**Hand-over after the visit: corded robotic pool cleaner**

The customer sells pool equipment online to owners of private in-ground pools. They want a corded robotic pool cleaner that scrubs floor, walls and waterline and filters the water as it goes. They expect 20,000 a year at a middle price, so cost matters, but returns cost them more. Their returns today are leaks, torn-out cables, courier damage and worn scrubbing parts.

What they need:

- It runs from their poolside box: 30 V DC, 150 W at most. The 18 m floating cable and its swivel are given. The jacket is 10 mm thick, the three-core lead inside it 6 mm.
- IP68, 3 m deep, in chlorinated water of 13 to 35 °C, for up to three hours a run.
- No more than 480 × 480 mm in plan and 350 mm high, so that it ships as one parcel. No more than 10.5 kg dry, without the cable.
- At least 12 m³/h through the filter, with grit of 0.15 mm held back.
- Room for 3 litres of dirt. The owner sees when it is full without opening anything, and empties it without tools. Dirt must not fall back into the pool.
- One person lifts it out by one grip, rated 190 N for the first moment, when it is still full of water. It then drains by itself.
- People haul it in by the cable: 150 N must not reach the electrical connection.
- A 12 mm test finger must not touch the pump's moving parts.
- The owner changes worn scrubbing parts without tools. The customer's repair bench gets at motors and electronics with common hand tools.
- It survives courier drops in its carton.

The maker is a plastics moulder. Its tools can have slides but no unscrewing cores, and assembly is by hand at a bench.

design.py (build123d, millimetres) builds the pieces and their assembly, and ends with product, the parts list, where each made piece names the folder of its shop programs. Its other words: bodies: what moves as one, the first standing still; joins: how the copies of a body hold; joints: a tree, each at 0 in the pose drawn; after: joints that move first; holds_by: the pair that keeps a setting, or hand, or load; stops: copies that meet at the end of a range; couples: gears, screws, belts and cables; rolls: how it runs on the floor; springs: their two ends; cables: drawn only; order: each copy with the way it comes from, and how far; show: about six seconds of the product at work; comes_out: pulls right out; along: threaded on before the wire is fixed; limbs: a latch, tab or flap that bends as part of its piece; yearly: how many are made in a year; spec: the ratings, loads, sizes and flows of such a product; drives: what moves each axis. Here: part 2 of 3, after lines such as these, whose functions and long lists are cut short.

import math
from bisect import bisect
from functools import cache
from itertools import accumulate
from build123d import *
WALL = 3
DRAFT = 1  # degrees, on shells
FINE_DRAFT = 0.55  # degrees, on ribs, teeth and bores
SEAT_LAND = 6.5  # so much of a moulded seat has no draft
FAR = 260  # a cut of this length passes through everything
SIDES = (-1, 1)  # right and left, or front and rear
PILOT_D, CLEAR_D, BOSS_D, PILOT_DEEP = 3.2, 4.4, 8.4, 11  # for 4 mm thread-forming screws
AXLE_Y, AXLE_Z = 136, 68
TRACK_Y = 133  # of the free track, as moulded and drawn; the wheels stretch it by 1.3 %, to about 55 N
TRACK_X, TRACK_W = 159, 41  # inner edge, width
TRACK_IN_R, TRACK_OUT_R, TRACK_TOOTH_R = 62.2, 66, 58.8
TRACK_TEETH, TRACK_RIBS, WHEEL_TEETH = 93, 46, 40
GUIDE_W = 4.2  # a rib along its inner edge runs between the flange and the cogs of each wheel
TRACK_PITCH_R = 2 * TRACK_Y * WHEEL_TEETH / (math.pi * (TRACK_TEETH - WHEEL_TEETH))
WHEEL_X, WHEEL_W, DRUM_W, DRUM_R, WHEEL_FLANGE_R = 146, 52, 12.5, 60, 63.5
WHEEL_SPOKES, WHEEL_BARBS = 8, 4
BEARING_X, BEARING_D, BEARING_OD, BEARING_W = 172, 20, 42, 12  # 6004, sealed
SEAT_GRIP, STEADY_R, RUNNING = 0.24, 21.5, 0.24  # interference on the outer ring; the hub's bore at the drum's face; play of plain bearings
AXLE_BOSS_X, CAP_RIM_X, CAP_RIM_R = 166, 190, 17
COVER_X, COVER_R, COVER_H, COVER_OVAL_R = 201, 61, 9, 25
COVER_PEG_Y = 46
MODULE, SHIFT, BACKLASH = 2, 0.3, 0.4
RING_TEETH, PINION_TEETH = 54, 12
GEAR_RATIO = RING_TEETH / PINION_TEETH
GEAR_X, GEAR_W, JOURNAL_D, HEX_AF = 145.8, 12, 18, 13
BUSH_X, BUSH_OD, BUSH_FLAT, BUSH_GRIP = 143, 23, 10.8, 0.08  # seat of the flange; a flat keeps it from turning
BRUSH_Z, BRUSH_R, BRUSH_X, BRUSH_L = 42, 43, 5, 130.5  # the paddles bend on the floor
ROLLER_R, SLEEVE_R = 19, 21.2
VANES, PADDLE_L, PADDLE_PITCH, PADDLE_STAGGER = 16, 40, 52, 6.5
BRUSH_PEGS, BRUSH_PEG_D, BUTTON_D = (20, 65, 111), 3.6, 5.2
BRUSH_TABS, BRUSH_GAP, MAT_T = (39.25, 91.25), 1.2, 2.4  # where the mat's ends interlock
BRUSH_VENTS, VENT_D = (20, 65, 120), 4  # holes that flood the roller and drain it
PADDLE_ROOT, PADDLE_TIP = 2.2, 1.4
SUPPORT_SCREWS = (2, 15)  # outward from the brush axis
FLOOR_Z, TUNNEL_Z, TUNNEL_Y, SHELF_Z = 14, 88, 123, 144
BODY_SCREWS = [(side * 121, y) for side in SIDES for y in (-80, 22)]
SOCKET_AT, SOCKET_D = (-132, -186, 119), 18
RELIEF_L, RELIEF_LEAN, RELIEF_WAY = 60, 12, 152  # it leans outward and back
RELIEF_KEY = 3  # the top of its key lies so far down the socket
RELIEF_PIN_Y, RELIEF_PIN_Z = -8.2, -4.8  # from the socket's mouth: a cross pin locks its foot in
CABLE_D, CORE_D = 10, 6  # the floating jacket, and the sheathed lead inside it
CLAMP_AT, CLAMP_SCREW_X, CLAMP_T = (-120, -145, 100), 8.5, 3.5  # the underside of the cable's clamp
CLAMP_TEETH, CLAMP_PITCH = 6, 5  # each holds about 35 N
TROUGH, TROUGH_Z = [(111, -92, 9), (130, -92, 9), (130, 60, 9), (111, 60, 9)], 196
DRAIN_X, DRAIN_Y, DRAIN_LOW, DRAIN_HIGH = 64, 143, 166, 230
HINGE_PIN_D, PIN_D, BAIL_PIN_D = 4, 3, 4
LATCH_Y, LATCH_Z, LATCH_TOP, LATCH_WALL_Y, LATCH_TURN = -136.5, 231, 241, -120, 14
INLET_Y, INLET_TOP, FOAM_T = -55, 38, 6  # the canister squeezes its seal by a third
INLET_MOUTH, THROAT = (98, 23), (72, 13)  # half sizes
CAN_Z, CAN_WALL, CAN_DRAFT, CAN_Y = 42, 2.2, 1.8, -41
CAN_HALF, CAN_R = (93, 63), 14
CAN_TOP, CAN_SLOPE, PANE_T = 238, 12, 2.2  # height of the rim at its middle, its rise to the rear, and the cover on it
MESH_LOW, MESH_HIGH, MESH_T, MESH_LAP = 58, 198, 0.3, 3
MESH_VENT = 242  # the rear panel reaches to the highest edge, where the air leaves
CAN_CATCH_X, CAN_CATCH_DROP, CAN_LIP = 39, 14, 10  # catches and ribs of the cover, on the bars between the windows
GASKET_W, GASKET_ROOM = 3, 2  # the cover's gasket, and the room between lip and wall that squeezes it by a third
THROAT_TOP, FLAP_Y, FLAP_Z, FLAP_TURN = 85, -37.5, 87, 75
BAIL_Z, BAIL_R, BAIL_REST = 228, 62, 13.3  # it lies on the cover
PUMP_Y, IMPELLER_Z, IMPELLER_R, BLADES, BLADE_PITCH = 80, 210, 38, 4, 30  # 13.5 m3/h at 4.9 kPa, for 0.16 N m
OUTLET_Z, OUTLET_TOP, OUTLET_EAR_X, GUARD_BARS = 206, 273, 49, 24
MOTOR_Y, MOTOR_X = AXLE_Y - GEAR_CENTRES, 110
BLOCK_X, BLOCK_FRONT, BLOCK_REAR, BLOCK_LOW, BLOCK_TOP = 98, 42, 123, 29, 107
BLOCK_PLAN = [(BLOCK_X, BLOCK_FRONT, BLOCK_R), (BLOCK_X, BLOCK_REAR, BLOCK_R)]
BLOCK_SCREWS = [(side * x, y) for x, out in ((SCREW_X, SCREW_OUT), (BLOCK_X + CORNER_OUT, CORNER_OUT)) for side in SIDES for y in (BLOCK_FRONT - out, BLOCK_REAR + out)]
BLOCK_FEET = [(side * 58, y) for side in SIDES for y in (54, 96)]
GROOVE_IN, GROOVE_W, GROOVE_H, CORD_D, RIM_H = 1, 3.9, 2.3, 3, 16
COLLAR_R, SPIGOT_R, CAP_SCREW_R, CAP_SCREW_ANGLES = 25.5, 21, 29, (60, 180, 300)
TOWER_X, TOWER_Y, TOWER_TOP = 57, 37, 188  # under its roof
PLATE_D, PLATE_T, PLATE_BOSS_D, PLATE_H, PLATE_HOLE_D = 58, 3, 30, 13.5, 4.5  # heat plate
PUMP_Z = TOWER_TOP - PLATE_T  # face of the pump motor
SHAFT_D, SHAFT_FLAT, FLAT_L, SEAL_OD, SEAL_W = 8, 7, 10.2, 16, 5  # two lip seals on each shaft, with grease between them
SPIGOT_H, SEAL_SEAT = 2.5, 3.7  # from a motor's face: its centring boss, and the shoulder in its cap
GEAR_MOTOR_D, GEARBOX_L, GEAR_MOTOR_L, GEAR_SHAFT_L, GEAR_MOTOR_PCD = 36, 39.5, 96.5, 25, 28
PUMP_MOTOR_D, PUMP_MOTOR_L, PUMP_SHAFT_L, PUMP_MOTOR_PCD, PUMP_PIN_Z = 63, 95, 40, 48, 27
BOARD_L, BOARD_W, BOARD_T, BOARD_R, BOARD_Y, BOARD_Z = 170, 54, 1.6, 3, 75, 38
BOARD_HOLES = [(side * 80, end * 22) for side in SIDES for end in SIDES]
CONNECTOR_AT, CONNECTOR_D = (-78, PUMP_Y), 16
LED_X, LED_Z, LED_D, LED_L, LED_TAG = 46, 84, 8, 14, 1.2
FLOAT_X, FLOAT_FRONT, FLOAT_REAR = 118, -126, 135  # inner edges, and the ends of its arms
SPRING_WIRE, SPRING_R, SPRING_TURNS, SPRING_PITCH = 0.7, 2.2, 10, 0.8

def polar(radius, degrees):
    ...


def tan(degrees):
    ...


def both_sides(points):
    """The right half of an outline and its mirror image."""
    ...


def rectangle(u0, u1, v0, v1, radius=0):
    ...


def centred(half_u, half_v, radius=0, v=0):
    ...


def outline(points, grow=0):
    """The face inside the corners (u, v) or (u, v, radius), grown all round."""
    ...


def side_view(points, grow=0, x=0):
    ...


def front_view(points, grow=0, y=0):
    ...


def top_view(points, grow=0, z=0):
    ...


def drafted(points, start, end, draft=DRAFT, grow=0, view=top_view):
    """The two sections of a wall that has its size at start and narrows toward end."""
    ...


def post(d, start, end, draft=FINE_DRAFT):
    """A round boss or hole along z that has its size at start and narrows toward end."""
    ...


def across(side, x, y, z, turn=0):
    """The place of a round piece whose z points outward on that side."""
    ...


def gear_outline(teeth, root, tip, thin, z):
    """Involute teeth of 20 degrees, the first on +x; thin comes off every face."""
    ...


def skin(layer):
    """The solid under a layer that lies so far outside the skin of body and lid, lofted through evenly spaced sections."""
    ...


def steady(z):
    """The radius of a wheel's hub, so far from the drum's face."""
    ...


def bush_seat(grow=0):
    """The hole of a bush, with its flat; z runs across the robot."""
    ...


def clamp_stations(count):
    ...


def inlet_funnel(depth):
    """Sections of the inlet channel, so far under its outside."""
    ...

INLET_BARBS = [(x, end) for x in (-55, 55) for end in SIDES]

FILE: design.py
def make_inlet():
    """It clips into the floor from below"""
    rim = INLET_MOUTH[1]
    with BuildPart() as inlet:
        extrude(top_view(centred(*INLET_MOUTH, 8, INLET_Y), 8, FLOOR_Z), -2.5)
        loft(inlet_funnel(0), ruled=True)
        for x, end in INLET_BARBS:
            barb = [(rim - 1, 0.1), (rim + 1.1, 0.1), (rim + 1.1, 1.2), (rim - 1, 6)]
            extrude(side_view([(INLET_Y + end * y, FLOOR_Z + WALL + z) for y, z in barb], x=x), 6, both=True)
            extrude(top_view(rectangle(x - 6.5, x + 6.5, INLET_Y + end * (rim + 0.2), INLET_Y + end * (rim + 2.5)), z=FLOOR_Z), -2.5, mode=Mode.SUBTRACT)
        loft(inlet_funnel(2.2), ruled=True, mode=Mode.SUBTRACT)
        extrude(top_view(centred(*THROAT, 5, INLET_Y), 0.8, INLET_TOP), -WALL, mode=Mode.SUBTRACT)
        loft(drafted(centred(*THROAT, 5, INLET_Y), INLET_TOP, INLET_TOP - 1.2, 45, 2), ruled=True, mode=Mode.SUBTRACT)  # leads the throat in
    return inlet.part


RELIEF_PLACE = Pos(*SOCKET_AT) * Rot(0, 0, RELIEF_WAY - 90) * Rot(-RELIEF_LEAN, 0, 0)


def make_strain_relief():
    """Moulded on the cable's axis; its foot stands upright in the socket."""
    with BuildPart() as key:  # it lies in the socket's slot
        loft(drafted(rectangle(-3.5, 3.5, -RELIEF_KEY - 7.9, -RELIEF_KEY + 0.1, 1), 6, 20, FINE_DRAFT, view=side_view), ruled=True)
    with BuildPart() as relief:
        revolve(front_view([(0, -4), (11.6, -4), (12, 7, 100), (10, RELIEF_L, 1.5), (0, RELIEF_L)]), Axis.Z)
        with Locations(Rot(RELIEF_LEAN, 0, 0)):
            Box(40, 40, 20, align=(Align.CENTER, Align.CENTER, Align.MAX), mode=Mode.SUBTRACT)
            add(post(SOCKET_D + 0.2, 0, -11, FINE_DRAFT))
            for z in (-2, -5, -8):  # barbs
                add(post(SOCKET_D + 1.1, z, z - 2.6, 12))
            add(key.part)
            groove = rectangle(-SOCKET_D, RELIEF_PIN_Y + PIN_D / 2, RELIEF_PIN_Z - PIN_D / 2, RELIEF_PIN_Z + PIN_D / 2)  # for the cross pin
            add(Rot(0, 0, 90 - RELIEF_WAY) * extrude(side_view(groove), SOCKET_D, both=True, mode=Mode.PRIVATE), mode=Mode.SUBTRACT)
        for k, z in enumerate((15, 30, 45)):  # slots that let it bend
            for side in SIDES:
                extrude(side_view(rectangle(side * 2, side * 20, z - 1.6, z + 1.6)), 20, both=True, mode=Mode.SUBTRACT)
        add(post(CABLE_D - 0.4, -15, RELIEF_L, 0), mode=Mode.SUBTRACT)  # it grips the cable
    return relief.part


def make_cable_clamp():
    """It takes a pull on the cable off the plug; the cable runs along y under z = 0"""
    with BuildPart() as clamp:
        loft(drafted(centred(CLAMP_SCREW_X + 5, CLAMP_TEETH * CLAMP_PITCH / 2 + 1, 3), 0, CLAMP_T), ruled=True)
        for along in clamp_stations(CLAMP_TEETH):
            loft(drafted(centred(3.1, 0.9, v=along), 0, -0.8, 25), ruled=True)
        with Locations(*[(side * CLAMP_SCREW_X, 0) for side in SIDES]):
            Hole(CLEAR_D / 2)
    return clamp.part


# ---------------------------------------------------------------- tracks, wheels and brushes


def track_place(share):
    """The place of a tooth or rib, so far round the track from its rear end: x points outward from the wheel's axis."""
    arc, straight = math.pi * TRACK_PITCH_R, 2 * TRACK_Y
    run = (share * 2 * (arc + straight) + arc / 2) % (2 * (arc + straight))
    half, run = divmod(run, arc + straight)
    return Rot(0, 0, 180 * half) * Pos(TRACK_Y - max(run - arc, 0), 0) * Rot(0, 0, 180 * min(run / arc, 1) - 90)


def make_track():
    with BuildPart() as tooth:
        extrude(outline(both_sides([(3.2, TRACK_IN_R + 0.6), (2.2, TRACK_TOOTH_R)])).rotate(Axis.Z, -90), TRACK_W - 1)
    with BuildPart() as rib:
        loft([top_view([(TRACK_OUT_R - 0.5, -3), (top, -1.8), (top, 1.8), (TRACK_OUT_R - 0.5, 3)], z=z) for top, z in ((AXLE_Z, 0), (AXLE_Z, TRACK_W - 8), (TRACK_OUT_R + 0.2, TRACK_W - 4))], ruled=True)
    with BuildPart() as track:
        with BuildSketch():
            SlotCenterToCenter(2 * TRACK_Y, 2 * TRACK_OUT_R)
        extrude(amount=TRACK_W)
        fillet(track.edges().group_by(Axis.Z)[-1], 2.5)
        for radius, start in ((TRACK_TOOTH_R - 0.1, 0), (TRACK_IN_R, GUIDE_W)):
            with BuildSketch(Plane.XY.offset(start)):
                SlotCenterToCenter(2 * TRACK_Y, 2 * radius)
            extrude(amount=TRACK_W, mode=Mode.SUBTRACT)
        with Locations(*[track_place(k / TRACK_TEETH) for k in range(TRACK_TEETH)]):
            add(tooth.part)
        with Locations(*[track_place((k + 0.5) / TRACK_RIBS) for k in range(TRACK_RIBS)]):
            add(rib.part)
    return track.part


def barb_passage():
    """Where the mould reaches through the wheel's shoulder to form a barb over the bearing."""
    seat, r = BEARING_X - WHEEL_X, BEARING_OD / 2
    with BuildPart() as passage:
        loft(drafted(rectangle(r - 4, r + 2, -3.4, 3.4), seat - 3, seat + BEARING_W + 0.1, FINE_DRAFT), ruled=True)
        add(post(BEARING_OD + 0.5, seat - 3, seat + BEARING_W + 0.1), mode=Mode.INTERSECT)
    return passage.part


COG_START = TRACK_X - WHEEL_X + GUIDE_W + 0.5


def make_wheel():
    """Teeth outside for the track, and inside the drum for the pinions; z runs outward from the drum's face.

    The ball bearing takes the track's pull, and the hub runs on a journal of the chassis in the plane of the gears."""
    web, seat = DRUM_W + WALL, BEARING_X - WHEEL_X
    root, bore, top = TRACK_TOOTH_R - 0.4, (BEARING_OD - SEAT_GRIP) / 2, seat + BEARING_W
    with BuildPart() as cog:
        loft([top_view([(root - 1 - less, -1.8 + less), (TRACK_IN_R + 0.15 - less, -1.2 + less), (TRACK_IN_R + 0.15 - less, 1.2 - less), (root - 1 - less, 1.8 - less)], z=z) for less, z in ((0, COG_START), (0.34, WHEEL_W))], ruled=True)
    with BuildPart() as spoke:
        loft([top_view(rectangle(bore + 1.5, root - 1.3, -t, t), z=z) for t, z in ((1, web), (0.8, top - 2))], ruled=True)
    with BuildPart() as barb:  # the bearing snaps in behind it
        revolve(front_view([(bore - 0.5, top + 0.1), (bore - 0.5, top + 0.7), (bore + 0.7, top + 3), (bore + 2.9, top + 3), (bore + 2.96, top - 1), (bore + 0.2, top - 1), (bore + 0.2, top + 0.1)]), Axis.Z)
        loft(drafted(rectangle(0, BEARING_OD, -3.1, 3.1), top - 1, top + 3), ruled=True, mode=Mode.INTERSECT)
    with BuildPart() as wheel:
        section = [
            (DRUM_R - 0.3, 0), (DRUM_R, DRUM_W - 4), (WHEEL_FLANGE_R, DRUM_W - 1.5), (WHEEL_FLANGE_R, DRUM_W), (root, DRUM_W), (root - 0.38, WHEEL_W), (root - 2.2, WHEEL_W), (root - 2.6, web, 1),
            (bore + 3.3, web, 1), (bore + 3, top), (bore + 0.7, top), (bore + 0.045, top - 0.8), (bore, seat + SEAT_LAND), (bore, seat), (bore - 2.5, seat), (bore - 2.5, seat - 2.5), (steady(seat - 2.5), seat - 2.5),
            (steady(1.6), 1.6), (STEADY_R + 0.5, 1), (STEADY_R + 2.2, 1), (STEADY_R + 2.4, DRUM_W),
            (RING_TEETH * MODULE / 2 - 3, DRUM_W), (RING_TEETH * MODULE / 2 - 3, 0),
        ]
        revolve(front_view(section), Axis.Z)
        pitch = RING_TEETH * MODULE / 2
        with BuildPart(mode=Mode.SUBTRACT):  # the gaps of the ring gear, round the hub
            loft([gear_outline(RING_TEETH, pitch - 1.3, pitch + 2.9, thin - BACKLASH / 2, z) for thin, z in ((0, 0), (0.12, DRUM_W))], ruled=True)
            add(post(2 * pitch - 8, 0, DRUM_W, 0), mode=Mode.SUBTRACT)
        with PolarLocations(0, WHEEL_TEETH, 180 / WHEEL_TEETH):
            add(cog.part)
        with PolarLocations(0, WHEEL_SPOKES):
            add(spoke.part)
        with PolarLocations(0, WHEEL_BARBS, 180 / WHEEL_SPOKES):
            add(barb.part)
            add(barb_passage(), mode=Mode.SUBTRACT)
        with PolarLocations(39, WHEEL_SPOKES, 180 / WHEEL_SPOKES):  # water and sand leave here
            add(post(12, DRUM_W, web, 0), mode=Mode.SUBTRACT)
    return wheel.part


def make_axle_cap():
    """It clamps the bearing's inner ring against the stub's shoulder, and its rim holds the side cover on a ramp that lets go when that is prised off"""
    shoulder, rim = BEARING_X + BEARING_W - AXLE_BOSS_X, CAP_RIM_X - AXLE_BOSS_X
    with BuildPart() as cap:
        section = [(CLEAR_D / 2, 0), (6.3, 0), (6.8, 0.6), (7.1, shoulder), (13, shoulder), (13.2, rim), (CAP_RIM_R - 0.9, rim), (CAP_RIM_R, rim + 0.4), (CAP_RIM_R, rim + 1), (CAP_RIM_R - 1.2, rim + WALL),
                   (10.9, rim + WALL), (10.7, shoulder + 2.5), (4.9, shoulder + 2.5), (4.6, WALL), (CLEAR_D / 2, WALL)]
        revolve(front_view(section), Axis.Z)
    return cap.part


def cover_dome(depth):
    """The side cover's outside, or the room so far under it; z runs outward from its rim."""
    oval = [(COVER_OVAL_R + 1, COVER_H), (COVER_OVAL_R, COVER_H - 0.7), (COVER_OVAL_R - 1, COVER_H)] if depth == 0 else [(COVER_OVAL_R, COVER_H - depth)]
    section = [(0, -depth), (COVER_R - depth + 0.1 * depth, -depth), (COVER_R - 0.08 - depth, 4.4 - depth * 0.8, 3 if depth < 2 else 1), (44, 7.9 - depth, 90), *oval, (0, COVER_H - depth)]
    with BuildPart() as dome:
        extrude(side_view(both_sides(section[1:-1])), TRACK_Y, both=True)
        for end in SIDES:
            revolve(side_view([(end * r, *rest) for r, *rest in section], x=end * TRACK_Y), Axis((end * TRACK_Y, 0, 0), (0, 0, -1)), 180)
    return dome.part


def cover_window(end, side):
    """Where the rim of an axle cap catches in a tab."""
    z = CAP_RIM_X - COVER_X
    return front_view(rectangle(end * AXLE_Y - 7, end * AXLE_Y + 7, z - 0.05, z + WALL + 0.2), y=side * 10)


def make_side_cover():
    tab_end, peg_end = CAP_RIM_X - COVER_X - 4, 180 - COVER_X
    with BuildPart() as tabs:
        r = CAP_RIM_R - 0.7
        for side in SIDES:
            section = [(r - 0.2, COVER_H - 1.5), (r, tab_end + 2.5), (r + 1, tab_end), (r + 2, tab_end), (r + 2.25, COVER_H - 1.5)]
            extrude(side_view([(side * y, z) for y, z in section]), 12, both=True)
        loft(drafted(centred(11, 30), COVER_H, tab_end), ruled=True, mode=Mode.INTERSECT)
    with BuildPart() as cover:
        add(cover_dome(0))
        add(cover_dome(WALL), mode=Mode.SUBTRACT)
        with Locations(*[(end * AXLE_Y, 0) for end in SIDES]):
            add(tabs.part)
        with Locations(*[(end * COVER_PEG_Y, 0) for end in SIDES]):  # pegs
            add(post(9.6, peg_end, COVER_H - 1.5, -FINE_DRAFT))
            add(post(6.8, peg_end, COVER_H - WALL), mode=Mode.SUBTRACT)
        for end in SIDES:
            for side in SIDES:
                extrude(cover_window(end, side), 12, dir=(0, side, 0), mode=Mode.SUBTRACT)
    return cover.part


def pinion_teeth():
    """The two sections of a 12-tooth gear; z runs outward from its inner face."""
    pitch = PINION_TEETH * MODULE / 2
    return [gear_outline(PINION_TEETH, pitch - 1.9, pitch + 2.4, thin, z) for thin, z in ((0.04, 0), (0.16, GEAR_W))]


def make_brush_gear():
    """Its hexagon drives the roller, and the wheel keeps it in"""
    journal = BRUSH_X + BRUSH_L + 0.4 - GEAR_X
    with BuildPart() as gear:
        loft(pinion_teeth(), ruled=True)
        add(post(JOURNAL_D, 0, journal))
        with BuildSketch(Plane.XY.offset(journal)):
            RegularPolygon(HEX_AF / 2 + 0.12, 6, major_radius=False)
        with BuildSketch(Plane.XY.offset(journal - 18)):
            RegularPolygon(HEX_AF / 2 - 0.06, 6, major_radius=False)
        loft(ruled=True)
        revolve(front_view([(0, GEAR_W), (7.7, GEAR_W), (7.5, 2.5), (6.2, 2.5), (6, journal + 2.5), (4.2, journal + 2.5), (4, journal - 15.5), (0, journal - 15.5)]), Axis.Z, mode=Mode.SUBTRACT)
    return gear.part


PINION_SEAT = MOTOR_X + GEAR_SHAFT_L - GEAR_X  # where the pinion bears on the shaft's end


def make_drive_pinion():
    """Its hub is a close fit on the flat of the motor's shaft; the bush beside its teeth takes their force, and leaves the gearbox 40 N"""
    hub_end = PINION_SEAT - FLAT_L
    with BuildPart() as pinion:
        loft(pinion_teeth(), ruled=True)
        add(post(JOURNAL_D, 0, PINION_SEAT + 1))
        add(post(14, PINION_SEAT + 1, hub_end))
        with BuildPart(mode=Mode.SUBTRACT):
            flat, close = rectangle(-SHAFT_D, SHAFT_FLAT - SHAFT_D / 2, -SHAFT_D, SHAFT_D), PINION_SEAT - SEAT_LAND
            add([post(SHAFT_D, PINION_SEAT, close, 0), post(SHAFT_D, close, hub_end, -FINE_DRAFT)])
            loft([top_view(flat, z=PINION_SEAT), *drafted(flat, close, hub_end, -FINE_DRAFT)], ruled=True, mode=Mode.INTERSECT)
        add(post(SHAFT_D + 1, hub_end, hub_end + 0.8, 35), mode=Mode.SUBTRACT)
        revolve(front_view([(0, GEAR_W), (7.7, GEAR_W), (7.5, 2.5), (6.2, 2.5), (6, PINION_SEAT + WALL), (CLEAR_D / 2, PINION_SEAT + WALL), (CLEAR_D / 2, PINION_SEAT), (0, PINION_SEAT)]), Axis.Z, mode=Mode.SUBTRACT)
    return pinion.part


def make_bush():
    """Pressed into the chassis; its bore follows the journal's draft. z runs outward from the seat of its flange"""
    flange, deep, r = GEAR_X - BUSH_X - 0.3, 6, BUSH_OD / 2
    bore = lambda z: (JOURNAL_D + RUNNING) / 2 - (GEAR_X - BUSH_X - z) * tan(FINE_DRAFT)
    with BuildPart() as bush:
        with Locations((0, 0, -BUSH_X)):
            add(bush_seat(BUSH_GRIP / 2))
        revolve(front_view([(0, -deep), (r - 0.5, -deep), (r + 0.5, 1.2 - deep), (r + 0.5, 0), (0, 0)]), Axis.Z, mode=Mode.INTERSECT)
        add(post(BUSH_OD + 5, 0, flange, 0))
        revolve(front_view([(0, -deep), (bore(-deep), -deep), (bore(flange - 0.5), flange - 0.5), (bore(flange) + 0.4, flange), (0, flange)]), Axis.Z, mode=Mode.SUBTRACT)
    return bush.part


def roller_rows(turn, stations):
    """Two opposite rows along a roller, with z pointing outward."""
    return [Rot(0, 0, turn) * across(side, 0, 0, z) for side in SIDES for z in stations]


def roller_tube():
    """z runs outward from its inner end, which turns on the support."""
    web = BRUSH_L - 22.5
    with BuildPart() as tube:
        section = [(16.6, 0), (ROLLER_R, 0), (ROLLER_R, BRUSH_L), (16.5, BRUSH_L), (16.2, web + 2.5), (9.9, web + 2.5), (9.6, BRUSH_L), (0, BRUSH_L), (0, web), (15.3, web), (16.3, 0.4)]
        revolve(front_view(section), Axis.Z)
        with BuildSketch(Plane.XY.offset(BRUSH_L)):
            RegularPolygon(HEX_AF / 2 + 0.2, 6, major_radius=False)
        with BuildSketch(Plane.XY.offset(web + 2.5)):
            RegularPolygon(HEX_AF / 2, 6, major_radius=False)
        loft(ruled=True, mode=Mode.SUBTRACT)
        with PolarLocations(12.7, 6):  # air and water pass the web
            add(post(VENT_D, web - 1, web + 3, 0), mode=Mode.SUBTRACT)
    return tube.part


def make_roller():
    with BuildPart() as roller:
        add(roller_tube())
        with Locations(*roller_rows(90, BRUSH_PEGS)):  # the mat is buttoned on them
            add(post(BRUSH_PEG_D, ROLLER_R - 1, SLEEVE_R, 0))
            add(post(BUTTON_D, SLEEVE_R, SLEEVE_R + 1.2, 30))
        with Locations(*roller_rows(0, BRUSH_VENTS)):
            add(post(VENT_D, ROLLER_R - 5, ROLLER_R + 1, 0), mode=Mode.SUBTRACT)
    return roller.part


def paddle_spans(row):
    shift = PADDLE_STAGGER * abs(row % 8 - 4) - 10
    spans = [(max(shift + k * PADDLE_PITCH, 0), min(shift + k * PADDLE_PITCH + PADDLE_L, BRUSH_L)) for k in range(-1, 3)]
    return [(start, end) for start, end in spans if end - start > 8]


def make_brush():
    """A mat, wrapped round its roller. Its ends interlock in three tabs, each on a button, so that it comes off where it is, without tools.

    It is moulded curled, as it sits, and not flat"""
    step, ends = 360 / VANES, (0, *BRUSH_TABS, BRUSH_L)
    with BuildPart() as brush:
        add(post(2 * SLEEVE_R, 0, BRUSH_L, 0))
        blade = [(SLEEVE_R - 1, -PADDLE_ROOT / 2), (BRUSH_R, -PADDLE_TIP / 2), (BRUSH_R, PADDLE_TIP / 2), (SLEEVE_R - 1, PADDLE_ROOT / 2)]
        add([extrude(Rot(0, 0, step * (row + 0.5)) * top_view(blade, z=start), end - start, mode=Mode.PRIVATE) for row in range(VANES) for start, end in paddle_spans(row)])
        Hole(SLEEVE_R - MAT_T)  # drawn tight on the roller
        for k, (start, end) in enumerate(zip(ends, ends[1:])):
            slit = Rot(0, 0, 90 - step * (-1) ** k) * top_view(rectangle(0, SLEEVE_R + 1, -BRUSH_GAP / 2, BRUSH_GAP / 2), z=start - BRUSH_GAP / 2)
            extrude(slit, end - start + BRUSH_GAP, mode=Mode.SUBTRACT)
        for z in BRUSH_TABS:
            extrude(top_view([(0, 0), polar(SLEEVE_R + 4, 90 - step), polar(SLEEVE_R + 4, 90 + step)], z=z), BRUSH_GAP / 2, both=True, mode=Mode.SUBTRACT)
        for turn, stations, d in ((90, BRUSH_PEGS, BRUSH_PEG_D), (0, BRUSH_VENTS, VENT_D)):
            with Locations(*roller_rows(turn, stations)):
                add(post(d, ROLLER_R - 1, SLEEVE_R + 1, 0), mode=Mode.SUBTRACT)
    return brush.part


def make_roller_support():
    """On the brush axis, along z; x points outward and y up to the tunnel's roof."""
    roof, half = TUNNEL_Z - BRUSH_Z, BRUSH_X - 0.5
    with BuildPart() as support:
        extrude(outline([(-16, -6), (19, -6), (SUPPORT_SCREWS[1], roof), (-2, roof - 0.1), (-16, roof - 4)]), 1.5, both=True)
        half_section = [(13.4, 0), (20.5, 0), (20.44, half), (18, half), (17.9, 1.5), (16.1, 1.5), (15.95, 14.4), (15.3, 15), (13.55, 15)]
        revolve(front_view([*half_section[1:], (13.4, 0), *[(r, -z) for r, z in half_section[:1:-1]]]), Axis.Z)
        add(post(26.8, -2, 2, 0), mode=Mode.SUBTRACT)
        with Locations(*[Plane((x, roof, 0), z_dir=(0, -1, 0)) for x in SUPPORT_SCREWS]):
            add(post(BOSS_D - 0.4, 0, PILOT_DEEP + 2, 0))
            add(post(PILOT_D, 0, PILOT_DEEP, 0), mode=Mode.SUBTRACT)
    return support.part


# ---------------------------------------------------------------- filter canister

CAN_PLAN = centred(*CAN_HALF, CAN_R, CAN_Y)
CAN_RIM = Plane((0, CAN_Y, CAN_TOP), x_dir=(1, 0, 0), z_dir=(0, -tan(CAN_SLOPE), 1))


def can_spread(z):
    return (z - CAN_Z) * tan(CAN_DRAFT)


def can_form(depth):
    return drafted(CAN_PLAN, CAN_Z + depth, 280, -CAN_DRAFT, can_spread(CAN_Z + depth) - depth)


def can_wall(turn):
    """The seat of the mesh in a wall of the canister: 0 the rear, 90 the right, 180 the front, 270 the left; y runs up the wall and z inward."""
    reach = CAN_HALF[turn % 180 == 0] - CAN_WALL + MESH_T
    return Pos(0, CAN_Y, CAN_Z) * Rot(0, 0, turn) * Pos(0, reach, 0) * Rot(90 - CAN_DRAFT, 0, 0)


def mesh_outline(turn):
    half = CAN_HALF[turn % 180 != 0] - CAN_R - 1
    return rectangle(-half, half, MESH_LOW - CAN_Z - MESH_LAP, (MESH_HIGH if turn else MESH_VENT) - CAN_Z + MESH_LAP, 2)


def can_windows(turn):
    (u0, v0, _), _, (u1, v1, _), _ = mesh_outline(turn)
    columns, bar = (3 if turn % 180 else 4), 2 * MESH_LAP
    wide, high = (u1 - u0) / columns, (v1 - v0) / 2
    return [can_wall(turn) * outline(rectangle(u0 + i * wide, u0 + (i + 1) * wide, v0 + j * high, v0 + (j + 1) * high, 6), -bar / 2) for i in range(columns) for j in range(2)]


def can_edge(end):
    """y and z of the rim's outer edge, in front or at the rear."""
    reach = (CAN_HALF[1] + can_spread(CAN_TOP)) / (1 - end * tan(CAN_SLOPE) * tan(CAN_DRAFT))
    return CAN_Y + end * reach, CAN_TOP + end * reach * tan(CAN_SLOPE)


def at_edge(end, x, points):
    """A side view whose corners are measured outward and up from that edge."""
    y, z = can_edge(end)
    return side_view([(y + end * out, z + up) for out, up in points], x=x)


CAN_CATCHES = [(end, side * CAN_CATCH_X) for end in SIDES for side in SIDES]


def catch_eye(end, x):
    """The opening in a catch of the cover."""
    y, z = can_edge(end)
    return front_view(rectangle(x - 3, x + 3, z - CAN_CATCH_DROP - 0.05, z - CAN_CATCH_DROP + 5.5), y=y)


def make_canister():
    bail_x = CAN_HALF[0] + can_spread(BAIL_Z)
    with BuildPart() as canister:
        loft(can_form(0), ruled=True)
        split(bisect_by=CAN_RIM, keep=Keep.BOTTOM)
        with Locations(*[across(side, 0, CAN_Y, BAIL_Z) for side in SIDES]):
            add(post(10, bail_x - 1, bail_x + 2, 5))
        loft(can_form(CAN_WALL), ruled=True, mode=Mode.SUBTRACT)
        for turn in (0, 90, 180, 270):
            extrude(can_windows(turn), WALL, dir=polar(1, turn + 90), both=True, mode=Mode.SUBTRACT)
            extrude(can_wall(turn) * outline(mesh_outline(turn)), 1, mode=Mode.SUBTRACT)
        for end, x in CAN_CATCHES:  # noses for the cover, outside the wall
            nose = [(-1.2, 0), (1, 0), (1, 0.8), (-0.4, 4.8), (-1.2, 4.8)]
            extrude(at_edge(end, x, [(out, up - CAN_CATCH_DROP) for out, up in nose]), 2.5, both=True)
        with Locations(*[across(side, 0, CAN_Y, BAIL_Z) for side in SIDES]):  # blind, so that no grit passes the pins
            add(post(BAIL_PIN_D + 0.3, bail_x - CAN_WALL + 0.9, bail_x + 3, 0), mode=Mode.SUBTRACT)
        extrude(top_view(centred(*THROAT, 5, INLET_Y), 0.2, CAN_Z), CAN_WALL, mode=Mode.SUBTRACT)
    return canister.part


def make_long_mesh():
    """Woven polyester of 100 microns, drawn as a plain sheet"""
    with BuildPart() as mesh:
        extrude(outline(mesh_outline(180)), MESH_T)
    return mesh.part


def make_rear_mesh():
    with BuildPart() as mesh:
        extrude(outline(mesh_outline(0)), MESH_T)
    return mesh.part


def make_short_mesh():
    with BuildPart() as mesh:
        extrude(outline(mesh_outline(90)), MESH_T)
    return mesh.part


def rim_outline(grow, drop):
    """The rim's outer edge, grown all round and lowered."""
    corners = [(CAN_HALF[0] + can_spread(z), (y - CAN_Y) / math.cos(math.radians(CAN_SLOPE)), CAN_R + can_spread(z)) for y, z in map(can_edge, SIDES)]
    return Pos(0, 0, -drop) * (CAN_RIM * outline(both_sides(corners), grow))


def make_canister_cover():
    """A clear pane on the sloping rim, with a deep lip and two ribs. Four catches hold its long edges from outside, and the lid its short ones; 5 kPa lift an edge by 0.2 mm."""
    slab, gap = CAN_RIM * outline(centred(FAR, FAR)), CAN_WALL + GASKET_ROOM
    with BuildPart() as lip:  # it follows the wall
        loft(can_form(gap), ruled=True)
        loft([rim_outline(-gap - 1.6, -1), rim_outline(-gap - 1.45, CAN_LIP + 1)], ruled=True, mode=Mode.SUBTRACT)
        for side in SIDES:
            loft([Pos(side * CAN_CATCH_X, 0, -drop) * (CAN_RIM * outline(centred(t, FAR))) for t, drop in ((0.7, -1), (0.55, CAN_LIP + 1))], ruled=True)
        loft(can_form(gap), ruled=True, mode=Mode.INTERSECT)
        extrude(slab, -CAN_LIP, mode=Mode.INTERSECT)
    with BuildPart() as catches:
        for end, x in CAN_CATCHES:
            with BuildPart():
                section = [(0.15, 1), (0.35, -CAN_CATCH_DROP - 3), (1.2, -CAN_CATCH_DROP - 5), (1.95, -CAN_CATCH_DROP - 5), (2.2, 1)]
                extrude(at_edge(end, x, section), 8, both=True)
                loft(drafted(rectangle(x - 6.5, x + 6.5, -FAR, FAR), can_edge(end)[1] + 1, 190, FINE_DRAFT), ruled=True, mode=Mode.INTERSECT)
                extrude(catch_eye(end, x), WALL, both=True, mode=Mode.SUBTRACT)
    with BuildPart() as cover:
        loft(can_form(0), ruled=True)
        loft(drafted(rectangle(-20, 20, CAN_Y, CAN_Y + CAN_HALF[1] + 13.5, 5), CAN_TOP, 280), ruled=True)  # a tab to pull it off by
        for end, x in CAN_CATCHES:
            y, z = can_edge(end)
            extrude(top_view(rectangle(x - 6.5, x + 6.5, y - end, y + end * 2.2), z=z - 2), 6)
        extrude(slab, PANE_T, mode=Mode.INTERSECT)
        add([lip.part, catches.part])
    return cover.part


def make_cover_gasket():
    """Sponge rubber glued round the cover's lip, at its free width; it bears sideways on the canister's wall, and so stays shut when the cover's edge lifts"""
    gap = CAN_WALL + GASKET_ROOM
    with BuildPart() as gasket:
        loft(can_form(gap - GASKET_W), ruled=True)
        extrude(CAN_RIM * outline(centred(FAR, FAR)), -GASKET_W, mode=Mode.INTERSECT)
        loft(can_form(gap), ruled=True, mode=Mode.SUBTRACT)
    return gasket.part


BAIL_X = CAN_HALF[0] + can_spread(BAIL_Z) + 2.4
BAIL_EYE, BAIL_PIN_L = 4.4, 8  # the pins end flush with the eyes outside, and just short of their blind holes' ends inside
BAIL_PLACE = Pos(0, CAN_Y, BAIL_Z) * Rot(-BAIL_REST, 0, 0)


def make_bail():
    """The canister's folding handle; it turns about x, and its grip lies toward -y."""
    with BuildPart() as eye:
        revolve(front_view([(0, BAIL_X), (2.5, BAIL_X), (5, BAIL_X + 0.08), (5, BAIL_X + BAIL_EYE - 0.08), (2.5, BAIL_X + BAIL_EYE), (0, BAIL_X + BAIL_EYE)]), Axis.Z)
    with BuildPart() as bail:
        outer = [(0, -BAIL_R - 14, 300), (BAIL_X + 3.9, -BAIL_R + 12, 22), (BAIL_X + 3.9, 2)]
        inner = [(BAIL_X + 0.1, 2), (BAIL_X + 0.1, -BAIL_R + 24, 18), (0, -BAIL_R + 2, 300)]
        shape = [*[(-x, *rest) for x, *rest in outer[:0:-1]], *outer, *inner, *[(-x, *rest) for x, *rest in inner[-2::-1]]]
        loft(drafted(shape, -2, 2), ruled=True)
        with Locations(*[across(side, 0, 0, 0) for side in SIDES]):
            add(eye.part)
            add(post(BAIL_PIN_D - 0.04, BAIL_X, BAIL_X + BAIL_EYE, 0), mode=Mode.SUBTRACT)
    return bail.part


FLAP_LUGS, FLAP_KNUCKLE = (45.5, 65.5), 60

def make_throat():
    """The canister's inlet stands above the dirt and carries the flap"""
    plan, floor = centred(*THROAT, 5, INLET_Y), CAN_Z + CAN_WALL
    rear = INLET_Y + THROAT[1]
    lug = [(rear - 1.5, floor + 1), (FLAP_Y + 4.8, floor + 1), (FLAP_Y + 4, FLAP_Z + 4, 3.5), (rear + 0.5, FLAP_Z + 4, 3.5), (rear + 0.4, THROAT_TOP - 1), (rear - 1.5, THROAT_TOP - 1)]
    with BuildPart() as throat:
        loft([*drafted(plan, floor, INLET_TOP - 2.5), top_view(plan, -1, INLET_TOP - 4)], ruled=True)
        loft(drafted(plan, floor, floor + 2, 3, 10), ruled=True)
        loft(drafted(plan, floor, THROAT_TOP, FINE_DRAFT), ruled=True)
        for x in (side * at for side in SIDES for at in FLAP_LUGS):
            with BuildPart():
                extrude(side_view(lug, x=x), WALL, both=True)
                loft(drafted(rectangle(x - 1.6, x + 1.6, -FAR, FAR), floor, FLAP_Z + 5, FINE_DRAFT), ruled=True, mode=Mode.INTERSECT)
        loft(drafted(plan, INLET_TOP - 4, THROAT_TOP, FINE_DRAFT, -2), ruled=True, mode=Mode.SUBTRACT)
        for side in SIDES:
            with Locations(across(side, 0, FLAP_Y, FLAP_Z)):
                add(post(PIN_D, FLAP_LUGS[0] - 3, FLAP_LUGS[1] + 3, 0), mode=Mode.SUBTRACT)
    return throat.part


def flap_tail():
    """The end of a knuckle's tail, which meets the throat when the flap is fully open."""
    wall = INLET_Y + THROAT[1] - FLAP_Y - (FLAP_Z - CAN_Z - 10) * tan(FINE_DRAFT)
    return [tuple(Vector(y, z).rotate(Axis.Z, FLAP_TURN))[:2] for y, z in ((wall, -8), (wall + 3, -9))]


def make_inlet_flap():
    """It turns about x and lies toward -y"""
    seat = THROAT_TOP - FLAP_Z
    knuckle = [(-12, seat), (-3, seat), (-1.5, -3.4), *flap_tail(), (1, 4), (-3, 3.6), (-12, seat + 2)]
    with BuildPart() as flap:
        loft(drafted(rectangle(-THROAT[0] - 1, THROAT[0] + 1, INLET_Y - THROAT[1] - 1 - FLAP_Y, -4.6, 3), seat, seat + 2), ruled=True)
        for side in SIDES:
            with BuildPart():
                extrude(side_view(knuckle, x=side * (FLAP_KNUCKLE + 2)), WALL, both=True)
                extrude(Pos(side * (FLAP_KNUCKLE + 2), 0) * front_view(both_sides([(1.42, -8), (1.5, seat - 1), (1.36, 5)])), 20, both=True, mode=Mode.INTERSECT)
        with Locations(across(1, 0, 0, 0)):
            add(post(PIN_D + 0.3, -THROAT[0], THROAT[0], 0), mode=Mode.SUBTRACT)
    return flap.part


SEAL_PLAN, SEAL_WIDE = centred(*THROAT, 5), 6


def make_canister_seal():
    """Sponge rubber stretched round the throat, at its free thickness; the canister presses it on the inlet channel"""
    with BuildPart() as seal:
        extrude(outline(SEAL_PLAN, SEAL_WIDE), FOAM_T)
        extrude(outline(SEAL_PLAN, -0.4), FOAM_T, mode=Mode.SUBTRACT)
    return seal.part


def spring_path(first, second):
    """For a torsion spring whose legs end at these two points: where its coil starts, how far it is wound, and the legs' lengths."""
    legs = [math.sqrt(math.hypot(*tip) ** 2 - SPRING_R**2) for tip in (first, second)]
    start, end = (math.degrees(math.atan2(tip[1], tip[0]) + way * math.atan2(leg, SPRING_R)) for tip, leg, way in zip((first, second), legs, (1, -1)))
    return start, 360 * SPRING_TURNS + (end - start) % 360, legs


def torsion_spring(first, second):
    start, wound, legs = spring_path(first, second)
    high = SPRING_PITCH * wound / 360
    with BuildPart() as spring:
        revolve(front_view(rectangle(SPRING_R - SPRING_WIRE / 2, SPRING_R + SPRING_WIRE / 2, -SPRING_WIRE / 2, high + SPRING_WIRE / 2)), Axis.Z)
        for tip, angle, leg, z in zip((first, second), (start, start + wound), legs, (0, high)):
            root = Vector(*polar(SPRING_R, angle), z)
            with Locations(Plane(root, z_dir=Vector(*tip, z) - root)):
                add(post(SPRING_WIRE - 0.02, 0, leg, 0))
    return spring.part


# Tips of the springs' legs, from their axes
FLAP_SPRING = ((INLET_Y + THROAT[1] - FLAP_Y + 0.05, -14), (-14, THROAT_TOP + 2 - FLAP_Z + SPRING_WIRE / 2))
LATCH_SPRING = ((LATCH_WALL_Y - 1.45 - LATCH_Y, 8), (1.6, 7.8))
FLAP_SPRING_X, LATCH_SPRING_X, SPRING_L = FLAP_LUGS[0] + 4, -4.3, SPRING_PITCH * (SPRING_TURNS + 0.6)


def make_flap_spring():
    return torsion_spring(*FLAP_SPRING)


def make_latch_spring():
    return torsion_spring(*LATCH_SPRING)


# ---------------------------------------------------------------- motor block and pump


def housing_form(depth):
    """The motor housing's outside, or the room so far under it; its rear wall slopes away from the brush tunnel."""
    with BuildPart() as form:
        loft(drafted(both_sides(BLOCK_PLAN), BLOCK_TOP, BLOCK_LOW + depth, DRAFT, -depth), ruled=True)
        extrude(side_view([(BLOCK_REAR - 13, 20), (BLOCK_REAR + 3, 76), (FAR, 76), (FAR, 20)], depth), FAR, both=True, mode=Mode.SUBTRACT)
    return form.part


def block_flange(start, end):
    """The bolting rim that housing and cover share."""
    with BuildPart() as flange:
        loft(drafted(both_sides(BLOCK_PLAN), start, end, DRAFT, 8), ruled=True)
        with Locations(*BLOCK_SCREWS):
            add(post(BOSS_D + 2, start, end, DRAFT))
    return flange.part


def motor_bore():
    """The way in for a gear motor, with the seats of its cap and O-ring."""
    step, groove = BLOCK_X - 1.5, MOTOR_X - 4
    with BuildPart() as bore:
        section = [(0, BLOCK_X - 6), (18.6, BLOCK_X - 6), (18.7, step), (SPIGOT_R + 0.18, step), (SPIGOT_R + 0.3, groove), (SPIGOT_R + 1.95, groove), (SPIGOT_R + 2, MOTOR_X - 0.6), (SPIGOT_R + 2.5, MOTOR_X), (0, MOTOR_X)]
        revolve(front_view(section), Axis.Z)
    return bore.part


def at_both_motors(feature):
    """A feature along z, on the motors' axis: the right one and the left one."""
    left = across(1, 0, MOTOR_Y, AXLE_Z) * feature
    return [left.mirror(Plane.YZ), left]


def make_motor_housing():
    feet, plan = FLOOR_Z + WALL, both_sides(BLOCK_PLAN)
    with BuildPart() as collar:  # for a motor cap
        add(post(2 * COLLAR_R, MOTOR_X, BLOCK_X - 12, -FINE_DRAFT))
        with Locations(*[polar(CAP_SCREW_R, angle) for angle in CAP_SCREW_ANGLES]):
            add(post(BOSS_D, MOTOR_X, BLOCK_X - 2.5, -FINE_DRAFT))
    with BuildPart() as pilots:
        with Locations(*[polar(CAP_SCREW_R, angle) for angle in CAP_SCREW_ANGLES]):
            add(post(PILOT_D, MOTOR_X, MOTOR_X - PILOT_DEEP - 2, 0))
    with BuildPart() as housing:
        add(housing_form(0))
        add(at_both_motors(collar.part))
        add(block_flange(BLOCK_TOP, BLOCK_TOP - 4.4))
        with Locations(*BLOCK_SCREWS):
            add(post(BOSS_D, BLOCK_TOP, BLOCK_TOP - PILOT_DEEP - 2))
        with Locations(*BLOCK_FEET):
            add(post(BOSS_D + 0.4, feet, BLOCK_LOW + 1, -FINE_DRAFT))
            add(post(PILOT_D, feet, feet + PILOT_DEEP, 0), mode=Mode.SUBTRACT)
        add(housing_form(WALL), mode=Mode.SUBTRACT)
        add(at_both_motors(motor_bore()) + at_both_motors(pilots.part), mode=Mode.SUBTRACT)
        with BuildSketch(Plane.XY.offset(BLOCK_TOP)):  # groove of the O-ring
            add(outline(plan, GROOVE_IN + GROOVE_W))
            add(outline(plan, GROOVE_IN), mode=Mode.SUBTRACT)
        extrude(amount=-GROOVE_H, mode=Mode.SUBTRACT)
        with Locations(*BLOCK_SCREWS):
            add(post(PILOT_D, BLOCK_TOP, BLOCK_TOP - PILOT_DEEP, 0), mode=Mode.SUBTRACT)
        with Locations(*[(x, BOARD_Y + y) for x, y in BOARD_HOLES]):
            add(post(6.4, BOARD_Z, BLOCK_LOW + 1, -FINE_DRAFT))
            add(post(2.4, BOARD_Z, BOARD_Z - 7.2, 0), mode=Mode.SUBTRACT)
        with Locations((0, BOARD_Y + BOARD_HOLES[0][1])):  # it backs the board's sockets
            add(post(4, BOARD_Z, BLOCK_LOW + 1, -FINE_DRAFT))
        with Locations(Plane((LED_X, BLOCK_FRONT, LED_Z), z_dir=(0, 1, 0))):
            add(post(LED_D + 0.3, -1, WALL + 1, 0), mode=Mode.SUBTRACT)
    return housing.part


def tower(depth):
    return drafted(centred(TOWER_X, TOWER_Y, 22, PUMP_Y), BLOCK_TOP + 1 - 2 * depth, TOWER_TOP + WALL - depth, DRAFT, -depth + 0.4)


def make_motor_cover():
    """The pump motor hangs in its tower."""
    top, plan = TOWER_TOP + WALL, both_sides(BLOCK_PLAN)
    with BuildPart() as lip:  # centres it in the housing
        loft(drafted(plan, BLOCK_TOP, BLOCK_TOP - 4, 5, -WALL - 0.25), ruled=True)
        loft(drafted(plan, BLOCK_TOP, BLOCK_TOP - 4, -2, -WALL - 2.3), ruled=True, mode=Mode.SUBTRACT)
        loft(drafted(centred(TOWER_X + 2, FAR), BLOCK_TOP, BLOCK_TOP - 4, -3), ruled=True, mode=Mode.SUBTRACT)
    with BuildPart() as rim:  # keeps the ends flat on the O-ring
        loft(drafted(plan, BLOCK_TOP + 1, BLOCK_TOP + WALL + RIM_H, FINE_DRAFT, 4.8), ruled=True)
        loft(drafted(plan, BLOCK_TOP + 1, BLOCK_TOP + WALL + RIM_H, -FINE_DRAFT, 2), ruled=True, mode=Mode.SUBTRACT)
        loft(drafted(centred(TOWER_X - 8, FAR), BLOCK_TOP, TOWER_TOP, -10), ruled=True, mode=Mode.SUBTRACT)
    boss = PLATE_BOSS_D / 2
    with BuildPart() as cover:
        add(block_flange(BLOCK_TOP, BLOCK_TOP + WALL))
        loft(tower(0), ruled=True)
        loft(tower(WALL), ruled=True, mode=Mode.SUBTRACT)
        add([lip.part, rim.part])
        with Locations((0, PUMP_Y)):  # the heat plate's boss passes into the water through an O-ring
            add(post(2 * boss + 8.8, top, top + 3, 3))
            add(post(2 * boss + 0.4, TOWER_TOP, top + 3, 0), mode=Mode.SUBTRACT)
            add(post(2 * boss + 4.04, TOWER_TOP, TOWER_TOP + 3.4), mode=Mode.SUBTRACT)
            add(post(2 * boss + 5.1, TOWER_TOP, TOWER_TOP + 2, 20), mode=Mode.SUBTRACT)  # leads the O-ring in
            with PolarLocations(PUMP_MOTOR_PCD / 2, 4, 45):
                add(post(CLEAR_D, TOWER_TOP, top, 0), mode=Mode.SUBTRACT)
        with Locations(*[(side * OUTLET_EAR_X, PUMP_Y) for side in SIDES]):
            add(post(BOSS_D, OUTLET_Z, top, -FINE_DRAFT))
            add(post(PILOT_D, OUTLET_Z, top + 0.5, 0), mode=Mode.SUBTRACT)
        with Locations(*BLOCK_SCREWS):
            add(post(CLEAR_D, BLOCK_TOP, BLOCK_TOP + WALL, 0), mode=Mode.SUBTRACT)
        with Locations(CONNECTOR_AT):
            add(post(CONNECTOR_D + 0.2, BLOCK_TOP, BLOCK_TOP + WALL, 0), mode=Mode.SUBTRACT)
    return cover.part


def make_heat_plate():
    """It lies on the pump motor's face, carries the shaft seals, which stop on the motor's boss, and gives the motor's heat to the water."""
    with BuildPart() as plate:
        bore, boss, rim = SEAL_OD / 2, PLATE_BOSS_D / 2, PLATE_D / 2
        section = [(bore, 0), (rim, 0), (rim, PLATE_T - 0.5), (rim - 0.5, PLATE_T), (boss, PLATE_T, 1), (boss, PLATE_H - 1.5), (boss - 0.6, PLATE_H), (bore + 0.4, PLATE_H), (bore, PLATE_H - 1)]
        revolve(front_view(section), Axis.Z)
        with PolarLocations(PUMP_MOTOR_PCD / 2, 4, 45):
            Hole(PLATE_HOLE_D / 2)
    return plate.part


def make_motor_cap():
    """It carries a gear motor and its shaft seals; z runs outward from the motor's face."""
    r, mouth = SEAL_OD / 2, SEAL_SEAT + 2 * SEAL_W + 0.6
    with BuildPart() as cap:
        with BuildSketch():
            Circle(COLLAR_R)
            with Locations(*[polar(CAP_SCREW_R - 3, angle) for angle in CAP_SCREW_ANGLES]):
                Circle(8)
        extrude(amount=WALL)
        revolve(front_view([(18.4, 0), (SPIGOT_R, 0), (SPIGOT_R, -4), (SPIGOT_R - 0.1, -7), (SPIGOT_R - 0.8, -8), (18.5, -8)]), Axis.Z)
        add(post(SEAL_OD + 5.4, WALL, mouth, DRAFT))
        section = [(0, 0), (r, 0), (r, SPIGOT_H + 0.2), (r - 2, SPIGOT_H + 0.2), (r - 2, SEAL_SEAT), (r - 0.1, SEAL_SEAT), (r, mouth - 1), (r + 0.35, mouth), (0, mouth)]
        revolve(front_view(section), Axis.Z, mode=Mode.SUBTRACT)
        with PolarLocations(GEAR_MOTOR_PCD / 2, 4, 45):
            Hole(1.6)
        with Locations(*[polar(CAP_SCREW_R, angle) for angle in CAP_SCREW_ANGLES]):
            Hole(CLEAR_D / 2)
    return cap.part


BLADE_SPAN, HUB_R, HUB_H = 54, 10, 21
BLADE_FOIL = [(0, 0.7), (0.06, 1.4), (0.17, 1.95), (0.33, 2.2), (0.55, 2), (0.78, 1.45), (1, 0.7)]  # share of the chord from the leading edge, and thickness


def blade_sections(depth=None, inner=HUB_R - 1, outer=IMPELLER_R, draft=DRAFT):
    """Radial sections of a blade, a hydrofoil on a right-hand helix, or of the room that reaches so far down from its middle."""
    sections = []
    for share, thick in BLADE_FOIL:
        angle, heights = BLADE_SPAN * (share - 0.5), (-depth, 0) if depth else (-thick / 2, thick / 2)
        place = Rot(0, 0, angle) * Pos(0, 0, HUB_H / 2 - 1 + BLADE_PITCH * angle / 360) * Rot(draft * (1 - 2 * share), 0, 0)
        sections.append(place * front_view(rectangle(inner, outer, *heights)))
    return sections


def make_impeller():
    """z = 0 is its underside, where a slot takes the shaft's cross pin."""
    seat = PUMP_Z + PUMP_SHAFT_L - IMPELLER_Z
    with BuildPart() as blade:
        loft(blade_sections())
        with BuildPart():  # under the blade the hub's draft runs the other way
            loft(blade_sections(HUB_H, outer=HUB_R + 1))
            add(post(2 * HUB_R + 0.56, HUB_H - 4, 0, 0.8), mode=Mode.INTERSECT)
    with BuildPart() as impeller:
        section = [(SHAFT_D / 2 + 0.22, 0), (6.3, 0), (6.55, seat + 1), (HUB_R - 2, seat + 1), (HUB_R - 1.7, 0), (HUB_R, 0), (HUB_R - 0.25, HUB_H - 4), (HUB_R - 2.5, HUB_H),
                   (5.4, HUB_H), (5.2, seat + WALL), (CLEAR_D / 2, seat + WALL), (CLEAR_D / 2, seat), (SHAFT_D / 2 + 0.03, seat)]
        revolve(front_view(section), Axis.Z)
        with PolarLocations(0, BLADES, 45):
            add(blade.part)
        loft(drafted(centred(8.1, 1.6), 0, PUMP_Z + PUMP_PIN_Z + 2 - IMPELLER_Z), ruled=True, mode=Mode.SUBTRACT)
    return impeller.part


def outlet_duct(depth):
    """The half section of the flow outlet's outside, or of the room so far under it."""
    r, z = IMPELLER_R + 1 + 2.4, OUTLET_Z
    return front_view([(0, z - depth), (r + 0.2 - depth, z - depth), (r - 0.55 - depth, OUTLET_TOP + depth), (0, OUTLET_TOP + depth)])


def make_flow_outlet():
    """A duct from the impeller to the lid's nozzle, with vanes that straighten the jet; they, and bars down to the motor block, keep fingers out."""
    low, high = OUTLET_TOP - 16, OUTLET_TOP
    with BuildPart() as vanes:
        for turn in range(0, 180, 60):
            loft([Rot(0, 0, turn) * face for face in drafted(centred(50, 0.9), high, low)], ruled=True)
        for r in (15, 27):
            revolve(front_view([(r, high), (r + 1.8, high), (r + 1.5, low), (r + 0.3, low)]), Axis.Z)
        add(post(12, high, low, DRAFT))
        add(post(8, low, high, DRAFT), mode=Mode.SUBTRACT)
        revolve(outlet_duct(1.2), Axis.Z, mode=Mode.INTERSECT)
    with BuildPart() as bar:
        loft(drafted(rectangle(IMPELLER_R + 1.3, IMPELLER_R + 3.5, -0.95, 0.95), OUTLET_Z + 0.5, TOWER_TOP + WALL + 1.5, FINE_DRAFT), ruled=True)
    with BuildPart() as outlet:
        revolve(outlet_duct(0), Axis.Z)
        loft(drafted(centred(OUTLET_EAR_X + 8, 9, 6), OUTLET_Z, OUTLET_Z + WALL), ruled=True)
        revolve(outlet_duct(2.4), Axis.Z, mode=Mode.SUBTRACT)
        add(vanes.part)
        with PolarLocations(0, GUARD_BARS, 180 / GUARD_BARS):
            add(bar.part)
        with Locations(*[(side * OUTLET_EAR_X, 0) for side in SIDES]):
            add(post(BOSS_D + 4.6, OUTLET_Z, OUTLET_Z - 3, 2))
            add(post(BOSS_D + 0.2, OUTLET_Z, OUTLET_Z - 3, -6), mode=Mode.SUBTRACT)
            add(post(CLEAR_D, OUTLET_Z, OUTLET_Z + WALL, 0), mode=Mode.SUBTRACT)
    return outlet.part


def make_float():
    """A horseshoe on the fenders, trapped by the body; it leaves the robot about 3 N heavy in water, and level."""
    top = TROUGH_Z - WALL - 0.1
    with BuildPart() as foam:
        loft(drafted(rectangle(-200, 200, FLOAT_FRONT, 200), SHELF_Z, top), ruled=True)
        add(skin(-WALL - 1.2), mode=Mode.INTERSECT)
        loft(drafted(rectangle(-FLOAT_X, FLOAT_X, -FAR, FLOAT_REAR, 12), SHELF_Z, top, -DRAFT), ruled=True, mode=Mode.SUBTRACT)
        loft(drafted(rectangle(-DRAIN_X - 3, DRAIN_X + 3, 0, FAR), DRAIN_LOW - 3, top, -DRAFT), ruled=True, mode=Mode.SUBTRACT)
        loft(drafted(rectangle(-FLOAT_X - 6, 0, PUMP_Y - 28, PUMP_Y + 14, 5), SHELF_Z, top, -DRAFT), ruled=True, mode=Mode.SUBTRACT)  # for the cable
        for x, y in BODY_SCREWS:  # its notches take the body's screw wells
            loft(drafted(rectangle(math.copysign(FLOAT_X - 25, x), x + math.copysign(7.8, x), y - 7.8, y + 7.8, 7.7), SHELF_Z, top, -DRAFT), ruled=True, mode=Mode.SUBTRACT)
    return foam.part


def make_board():
    with BuildPart() as board:
        with BuildSketch():
            RectangleRounded(BOARD_L, BOARD_W, BOARD_R)
            with Locations(*BOARD_HOLES):
                Circle(1.6, mode=Mode.SUBTRACT)
        extrude(amount=BOARD_T)
    return board.part


# ---------------------------------------------------------------- bought parts


def pan_screw(d, length, head_d, head_h, point):
    with BuildPart() as screw:
        revolve(front_view([(0, -length), (d / 2 - 0.4 * d * (point > 1) - 0.1, -length), (d / 2, point - length), (d / 2, 0), (head_d / 2, 0), (head_d / 2, head_h, 0.5 * head_h), (0, head_h)]), Axis.Z)
        with BuildSketch(Plane.XY.offset(head_h)):  # cross recess
            Rectangle(d, d / 5)
            Rectangle(d / 5, d)
        extrude(amount=-head_h / 2, mode=Mode.SUBTRACT)
    return screw.part


def make_tapping_screw(d, length):
    return pan_screw(d, length, 1.9 * d, 0.83 * d, 0.8 * d)


def make_machine_screw(d, length):
    return pan_screw(d, length, {3: 5.6, 4: 8}[d], {3: 2.4, 4: 3.1}[d], 0.12 * d)


def make_ring(bore, outside, width):
    with BuildPart() as ring:
        revolve(front_view(rectangle(bore / 2, outside / 2, 0, width)), Axis.Z)
    return ring.part


def make_dowel(d, length):
    with BuildPart() as dowel:
        add(post(d, 0, length, 0))
        chamfer(dowel.edges().filter_by(GeomType.CIRCLE), d / 10)
    return dowel.part


def make_grooved_pin(d, length, head=0):
    """Three grooves at its last end throw up ridges, which bite into a hole of its own size."""
    grip = 3.4
    with BuildPart() as pin:
        add(post(d, 0, length, 0))
        chamfer(pin.edges().group_by(Axis.Z)[0], d / 10)
        with BuildSketch(Plane.XY.offset(length)):
            for turn in (-17, 17):
                with PolarLocations(0.43 * d + 0.125, 3, turn):
                    Circle(0.07 * d)
        extrude(amount=-grip)
        with BuildSketch(Plane.XY.offset(length)):
            with PolarLocations(d / 2, 3):
                Rectangle(d / 5, d / 5, rotation=45)
        extrude(amount=-grip, mode=Mode.SUBTRACT)
        if head:
            revolve(front_view([(0, length), (head / 2, length), (head / 2, length + 0.3 * head, 0.25 * head), (0, length + 0.3 * head)]), Axis.Z)
    return pin.part


def make_o_ring(bore):
    """Of 2.5 cord, in the middle of its gland."""
    with BuildPart() as ring:
        Torus(bore / 2 + 1, 1.25)
    return ring.part


def make_main_o_ring():
    """As it lies in its groove."""
    with BuildPart() as ring:
        path = outline(both_sides(BLOCK_PLAN), GROOVE_IN + GROOVE_W / 2).outer_wire()
        with BuildSketch(Plane(path @ 0, z_dir=path % 0)):
            Circle(CORD_D / 2)
        sweep(path=path)
    return ring.part


def make_shaft_seal():
    """The open side, with the spring, faces the water at +z."""
    r, big = SHAFT_D / 2, SEAL_OD / 2
    with BuildPart() as seal:
        section = [(big - 0.3, 0), (big, 0.7), (big, SEAL_W - 0.7), (big - 0.3, SEAL_W), (big - 1, SEAL_W), (big - 1, 2), (r + 2, 2), (r + 2.2, SEAL_W - 0.6), (r + 1.2, SEAL_W - 0.6), (r, SEAL_W - 1.6), (r + 1.2, 1.5), (r + 1.2, 0)]
        revolve(front_view(section), Axis.Z)
    return seal.part


def motor_case(d, length, pcd, thread, joints):
    """A round motor with its face on z = 0, a centring boss and four tapped holes."""
    with BuildPart() as case:
        revolve(front_view([(0, -length - 2), (6, -length - 2), (6, -length), (d / 2, -length, 1.5), (d / 2, 0, 0.5), (SEAL_OD / 2 - 0.05, 0), (SEAL_OD / 2 - 0.05, SPIGOT_H), (SHAFT_D / 2 + 0.1, SPIGOT_H), (SHAFT_D / 2 + 0.1, -12), (0, -12)]), Axis.Z)
        for z in joints:
            revolve(front_view(rectangle(d / 2 - 0.4, d, -z, 0.5 - z)), Axis.Z, mode=Mode.SUBTRACT)
        with PolarLocations(pcd / 2, 4, 45):
            add(post(thread, 0, -8, 0), mode=Mode.SUBTRACT)
    return case.part


GEAR_MOTOR_TAGS = [(0, way * 12, -GEAR_MOTOR_L - 3) for way in SIDES]
PUMP_MOTOR_TAGS = [(x, -21, -PUMP_MOTOR_L - 3) for x in (12, 19)]


def make_gear_motor():
    with BuildPart() as motor:
        add(motor_case(GEAR_MOTOR_D, GEAR_MOTOR_L, GEAR_MOTOR_PCD, 3, (9, GEARBOX_L)))
        with Locations(*GEAR_MOTOR_TAGS):
            Box(3.2, 0.5, 6)
    return motor.part


def make_pump_motor():
    with BuildPart() as motor:
        add(motor_case(PUMP_MOTOR_D, PUMP_MOTOR_L, PUMP_MOTOR_PCD, 4, (12, PUMP_MOTOR_L - 16)))
        with Locations(*PUMP_MOTOR_TAGS):
            Box(0.8, 4.8, 6)
    return motor.part


def motor_shaft(length):
    with BuildPart() as shaft:
        add(post(SHAFT_D, -12, length, 0))
        chamfer(shaft.edges().group_by(Axis.Z)[-1], 0.6)
        add(post(4, length, length - 9, 0), mode=Mode.SUBTRACT)
    return shaft.part


def make_gear_motor_shaft():
    with BuildPart() as shaft:
        add(motor_shaft(GEAR_SHAFT_L))
        with Locations((SHAFT_FLAT, 0, GEAR_SHAFT_L)):
            Box(SHAFT_D, SHAFT_D, 2 * FLAT_L + 0.4, mode=Mode.SUBTRACT)
    return shaft.part


def make_pump_motor_shaft():
    with BuildPart() as shaft:
        add(motor_shaft(PUMP_SHAFT_L))
        with Locations(across(1, 0, 0, PUMP_PIN_Z)):
            Cylinder(PIN_D / 2 - 0.01, 2 * SHAFT_D, mode=Mode.SUBTRACT)
    return shaft.part


def make_led():
    """A sealed panel lamp. The water presses its flange, which has an O-ring in its face, on the wall at z = 0; drawn without the ring"""
    with BuildPart() as led:
        revolve(front_view([(0, -LED_L), (LED_D / 2, -LED_L), (LED_D / 2, 0), (5.5, 0), (5.5, 1.5), (2.5, 2), (2.5, 5, 2.4), (0, 5)]), Axis.Z)
        with Locations(*[(side * LED_TAG, 0, -LED_L - 1) for side in SIDES]):
            Box(0.5, 1.5, 4)
    return led.part


def make_connector():
    """Three-contact panel socket; its sealed flange lies on z = 0."""
    with BuildPart() as socket:
        revolve(front_view([(0, -13), (CONNECTOR_D / 2, -13), (CONNECTOR_D / 2, 0), (11, 0), (11, 3), (CONNECTOR_D / 2, 3), (CONNECTOR_D / 2, 14), (5.5, 14), (5.5, 5), (0, 5)]), Axis.Z)
        with PolarLocations(3, 3):
            add(post(1.6, -13, -16, 0))
    return socket.part


def make_panel_nut(d, across_flats, thick):
    with BuildPart() as nut:
        with BuildSketch():
            RegularPolygon(across_flats / 2, 6, major_radius=False)
            Circle(d / 2, mode=Mode.SUBTRACT)
        extrude(amount=-thick)
    return nut.part


PLUG_L = 46


def make_plug():
    """It screws on the socket by its ring; z = 0 is the socket's flange."""
    with BuildPart() as plug:
        section = [(0, 5.2), (5.4, 5.2), (5.4, 14), (CONNECTOR_D / 2, 14), (CONNECTOR_D / 2, 5), (10.5, 5), (10.5, 19), (8, 20), (8, 34), (5, PLUG_L), (0, PLUG_L)]
        revolve(front_view(section), Axis.Z)
    return plug.part


# ---------------------------------------------------------------- places

NAMES = {-1: "right", 1: "left"}
CORNERS = [(side, end) for side in SIDES for end in SIDES]  # right front, right rear, left front, left rear
UPSIDE_DOWN = Rot(180, 0, 0)


def wheel_turn(end):
    """The front wheels stand half a tooth on, as the track has an odd number of teeth."""
    return 180 / WHEEL_TEETH * (end < 0)


def gear_turn(end, y, z):
    """The turn at which a pinion at (y, z) meshes with the wheel at that end."""
    way = math.degrees(math.atan2(z - AXLE_Z, y - end * AXLE_Y))
    return way + (wheel_turn(end) - way) * GEAR_RATIO
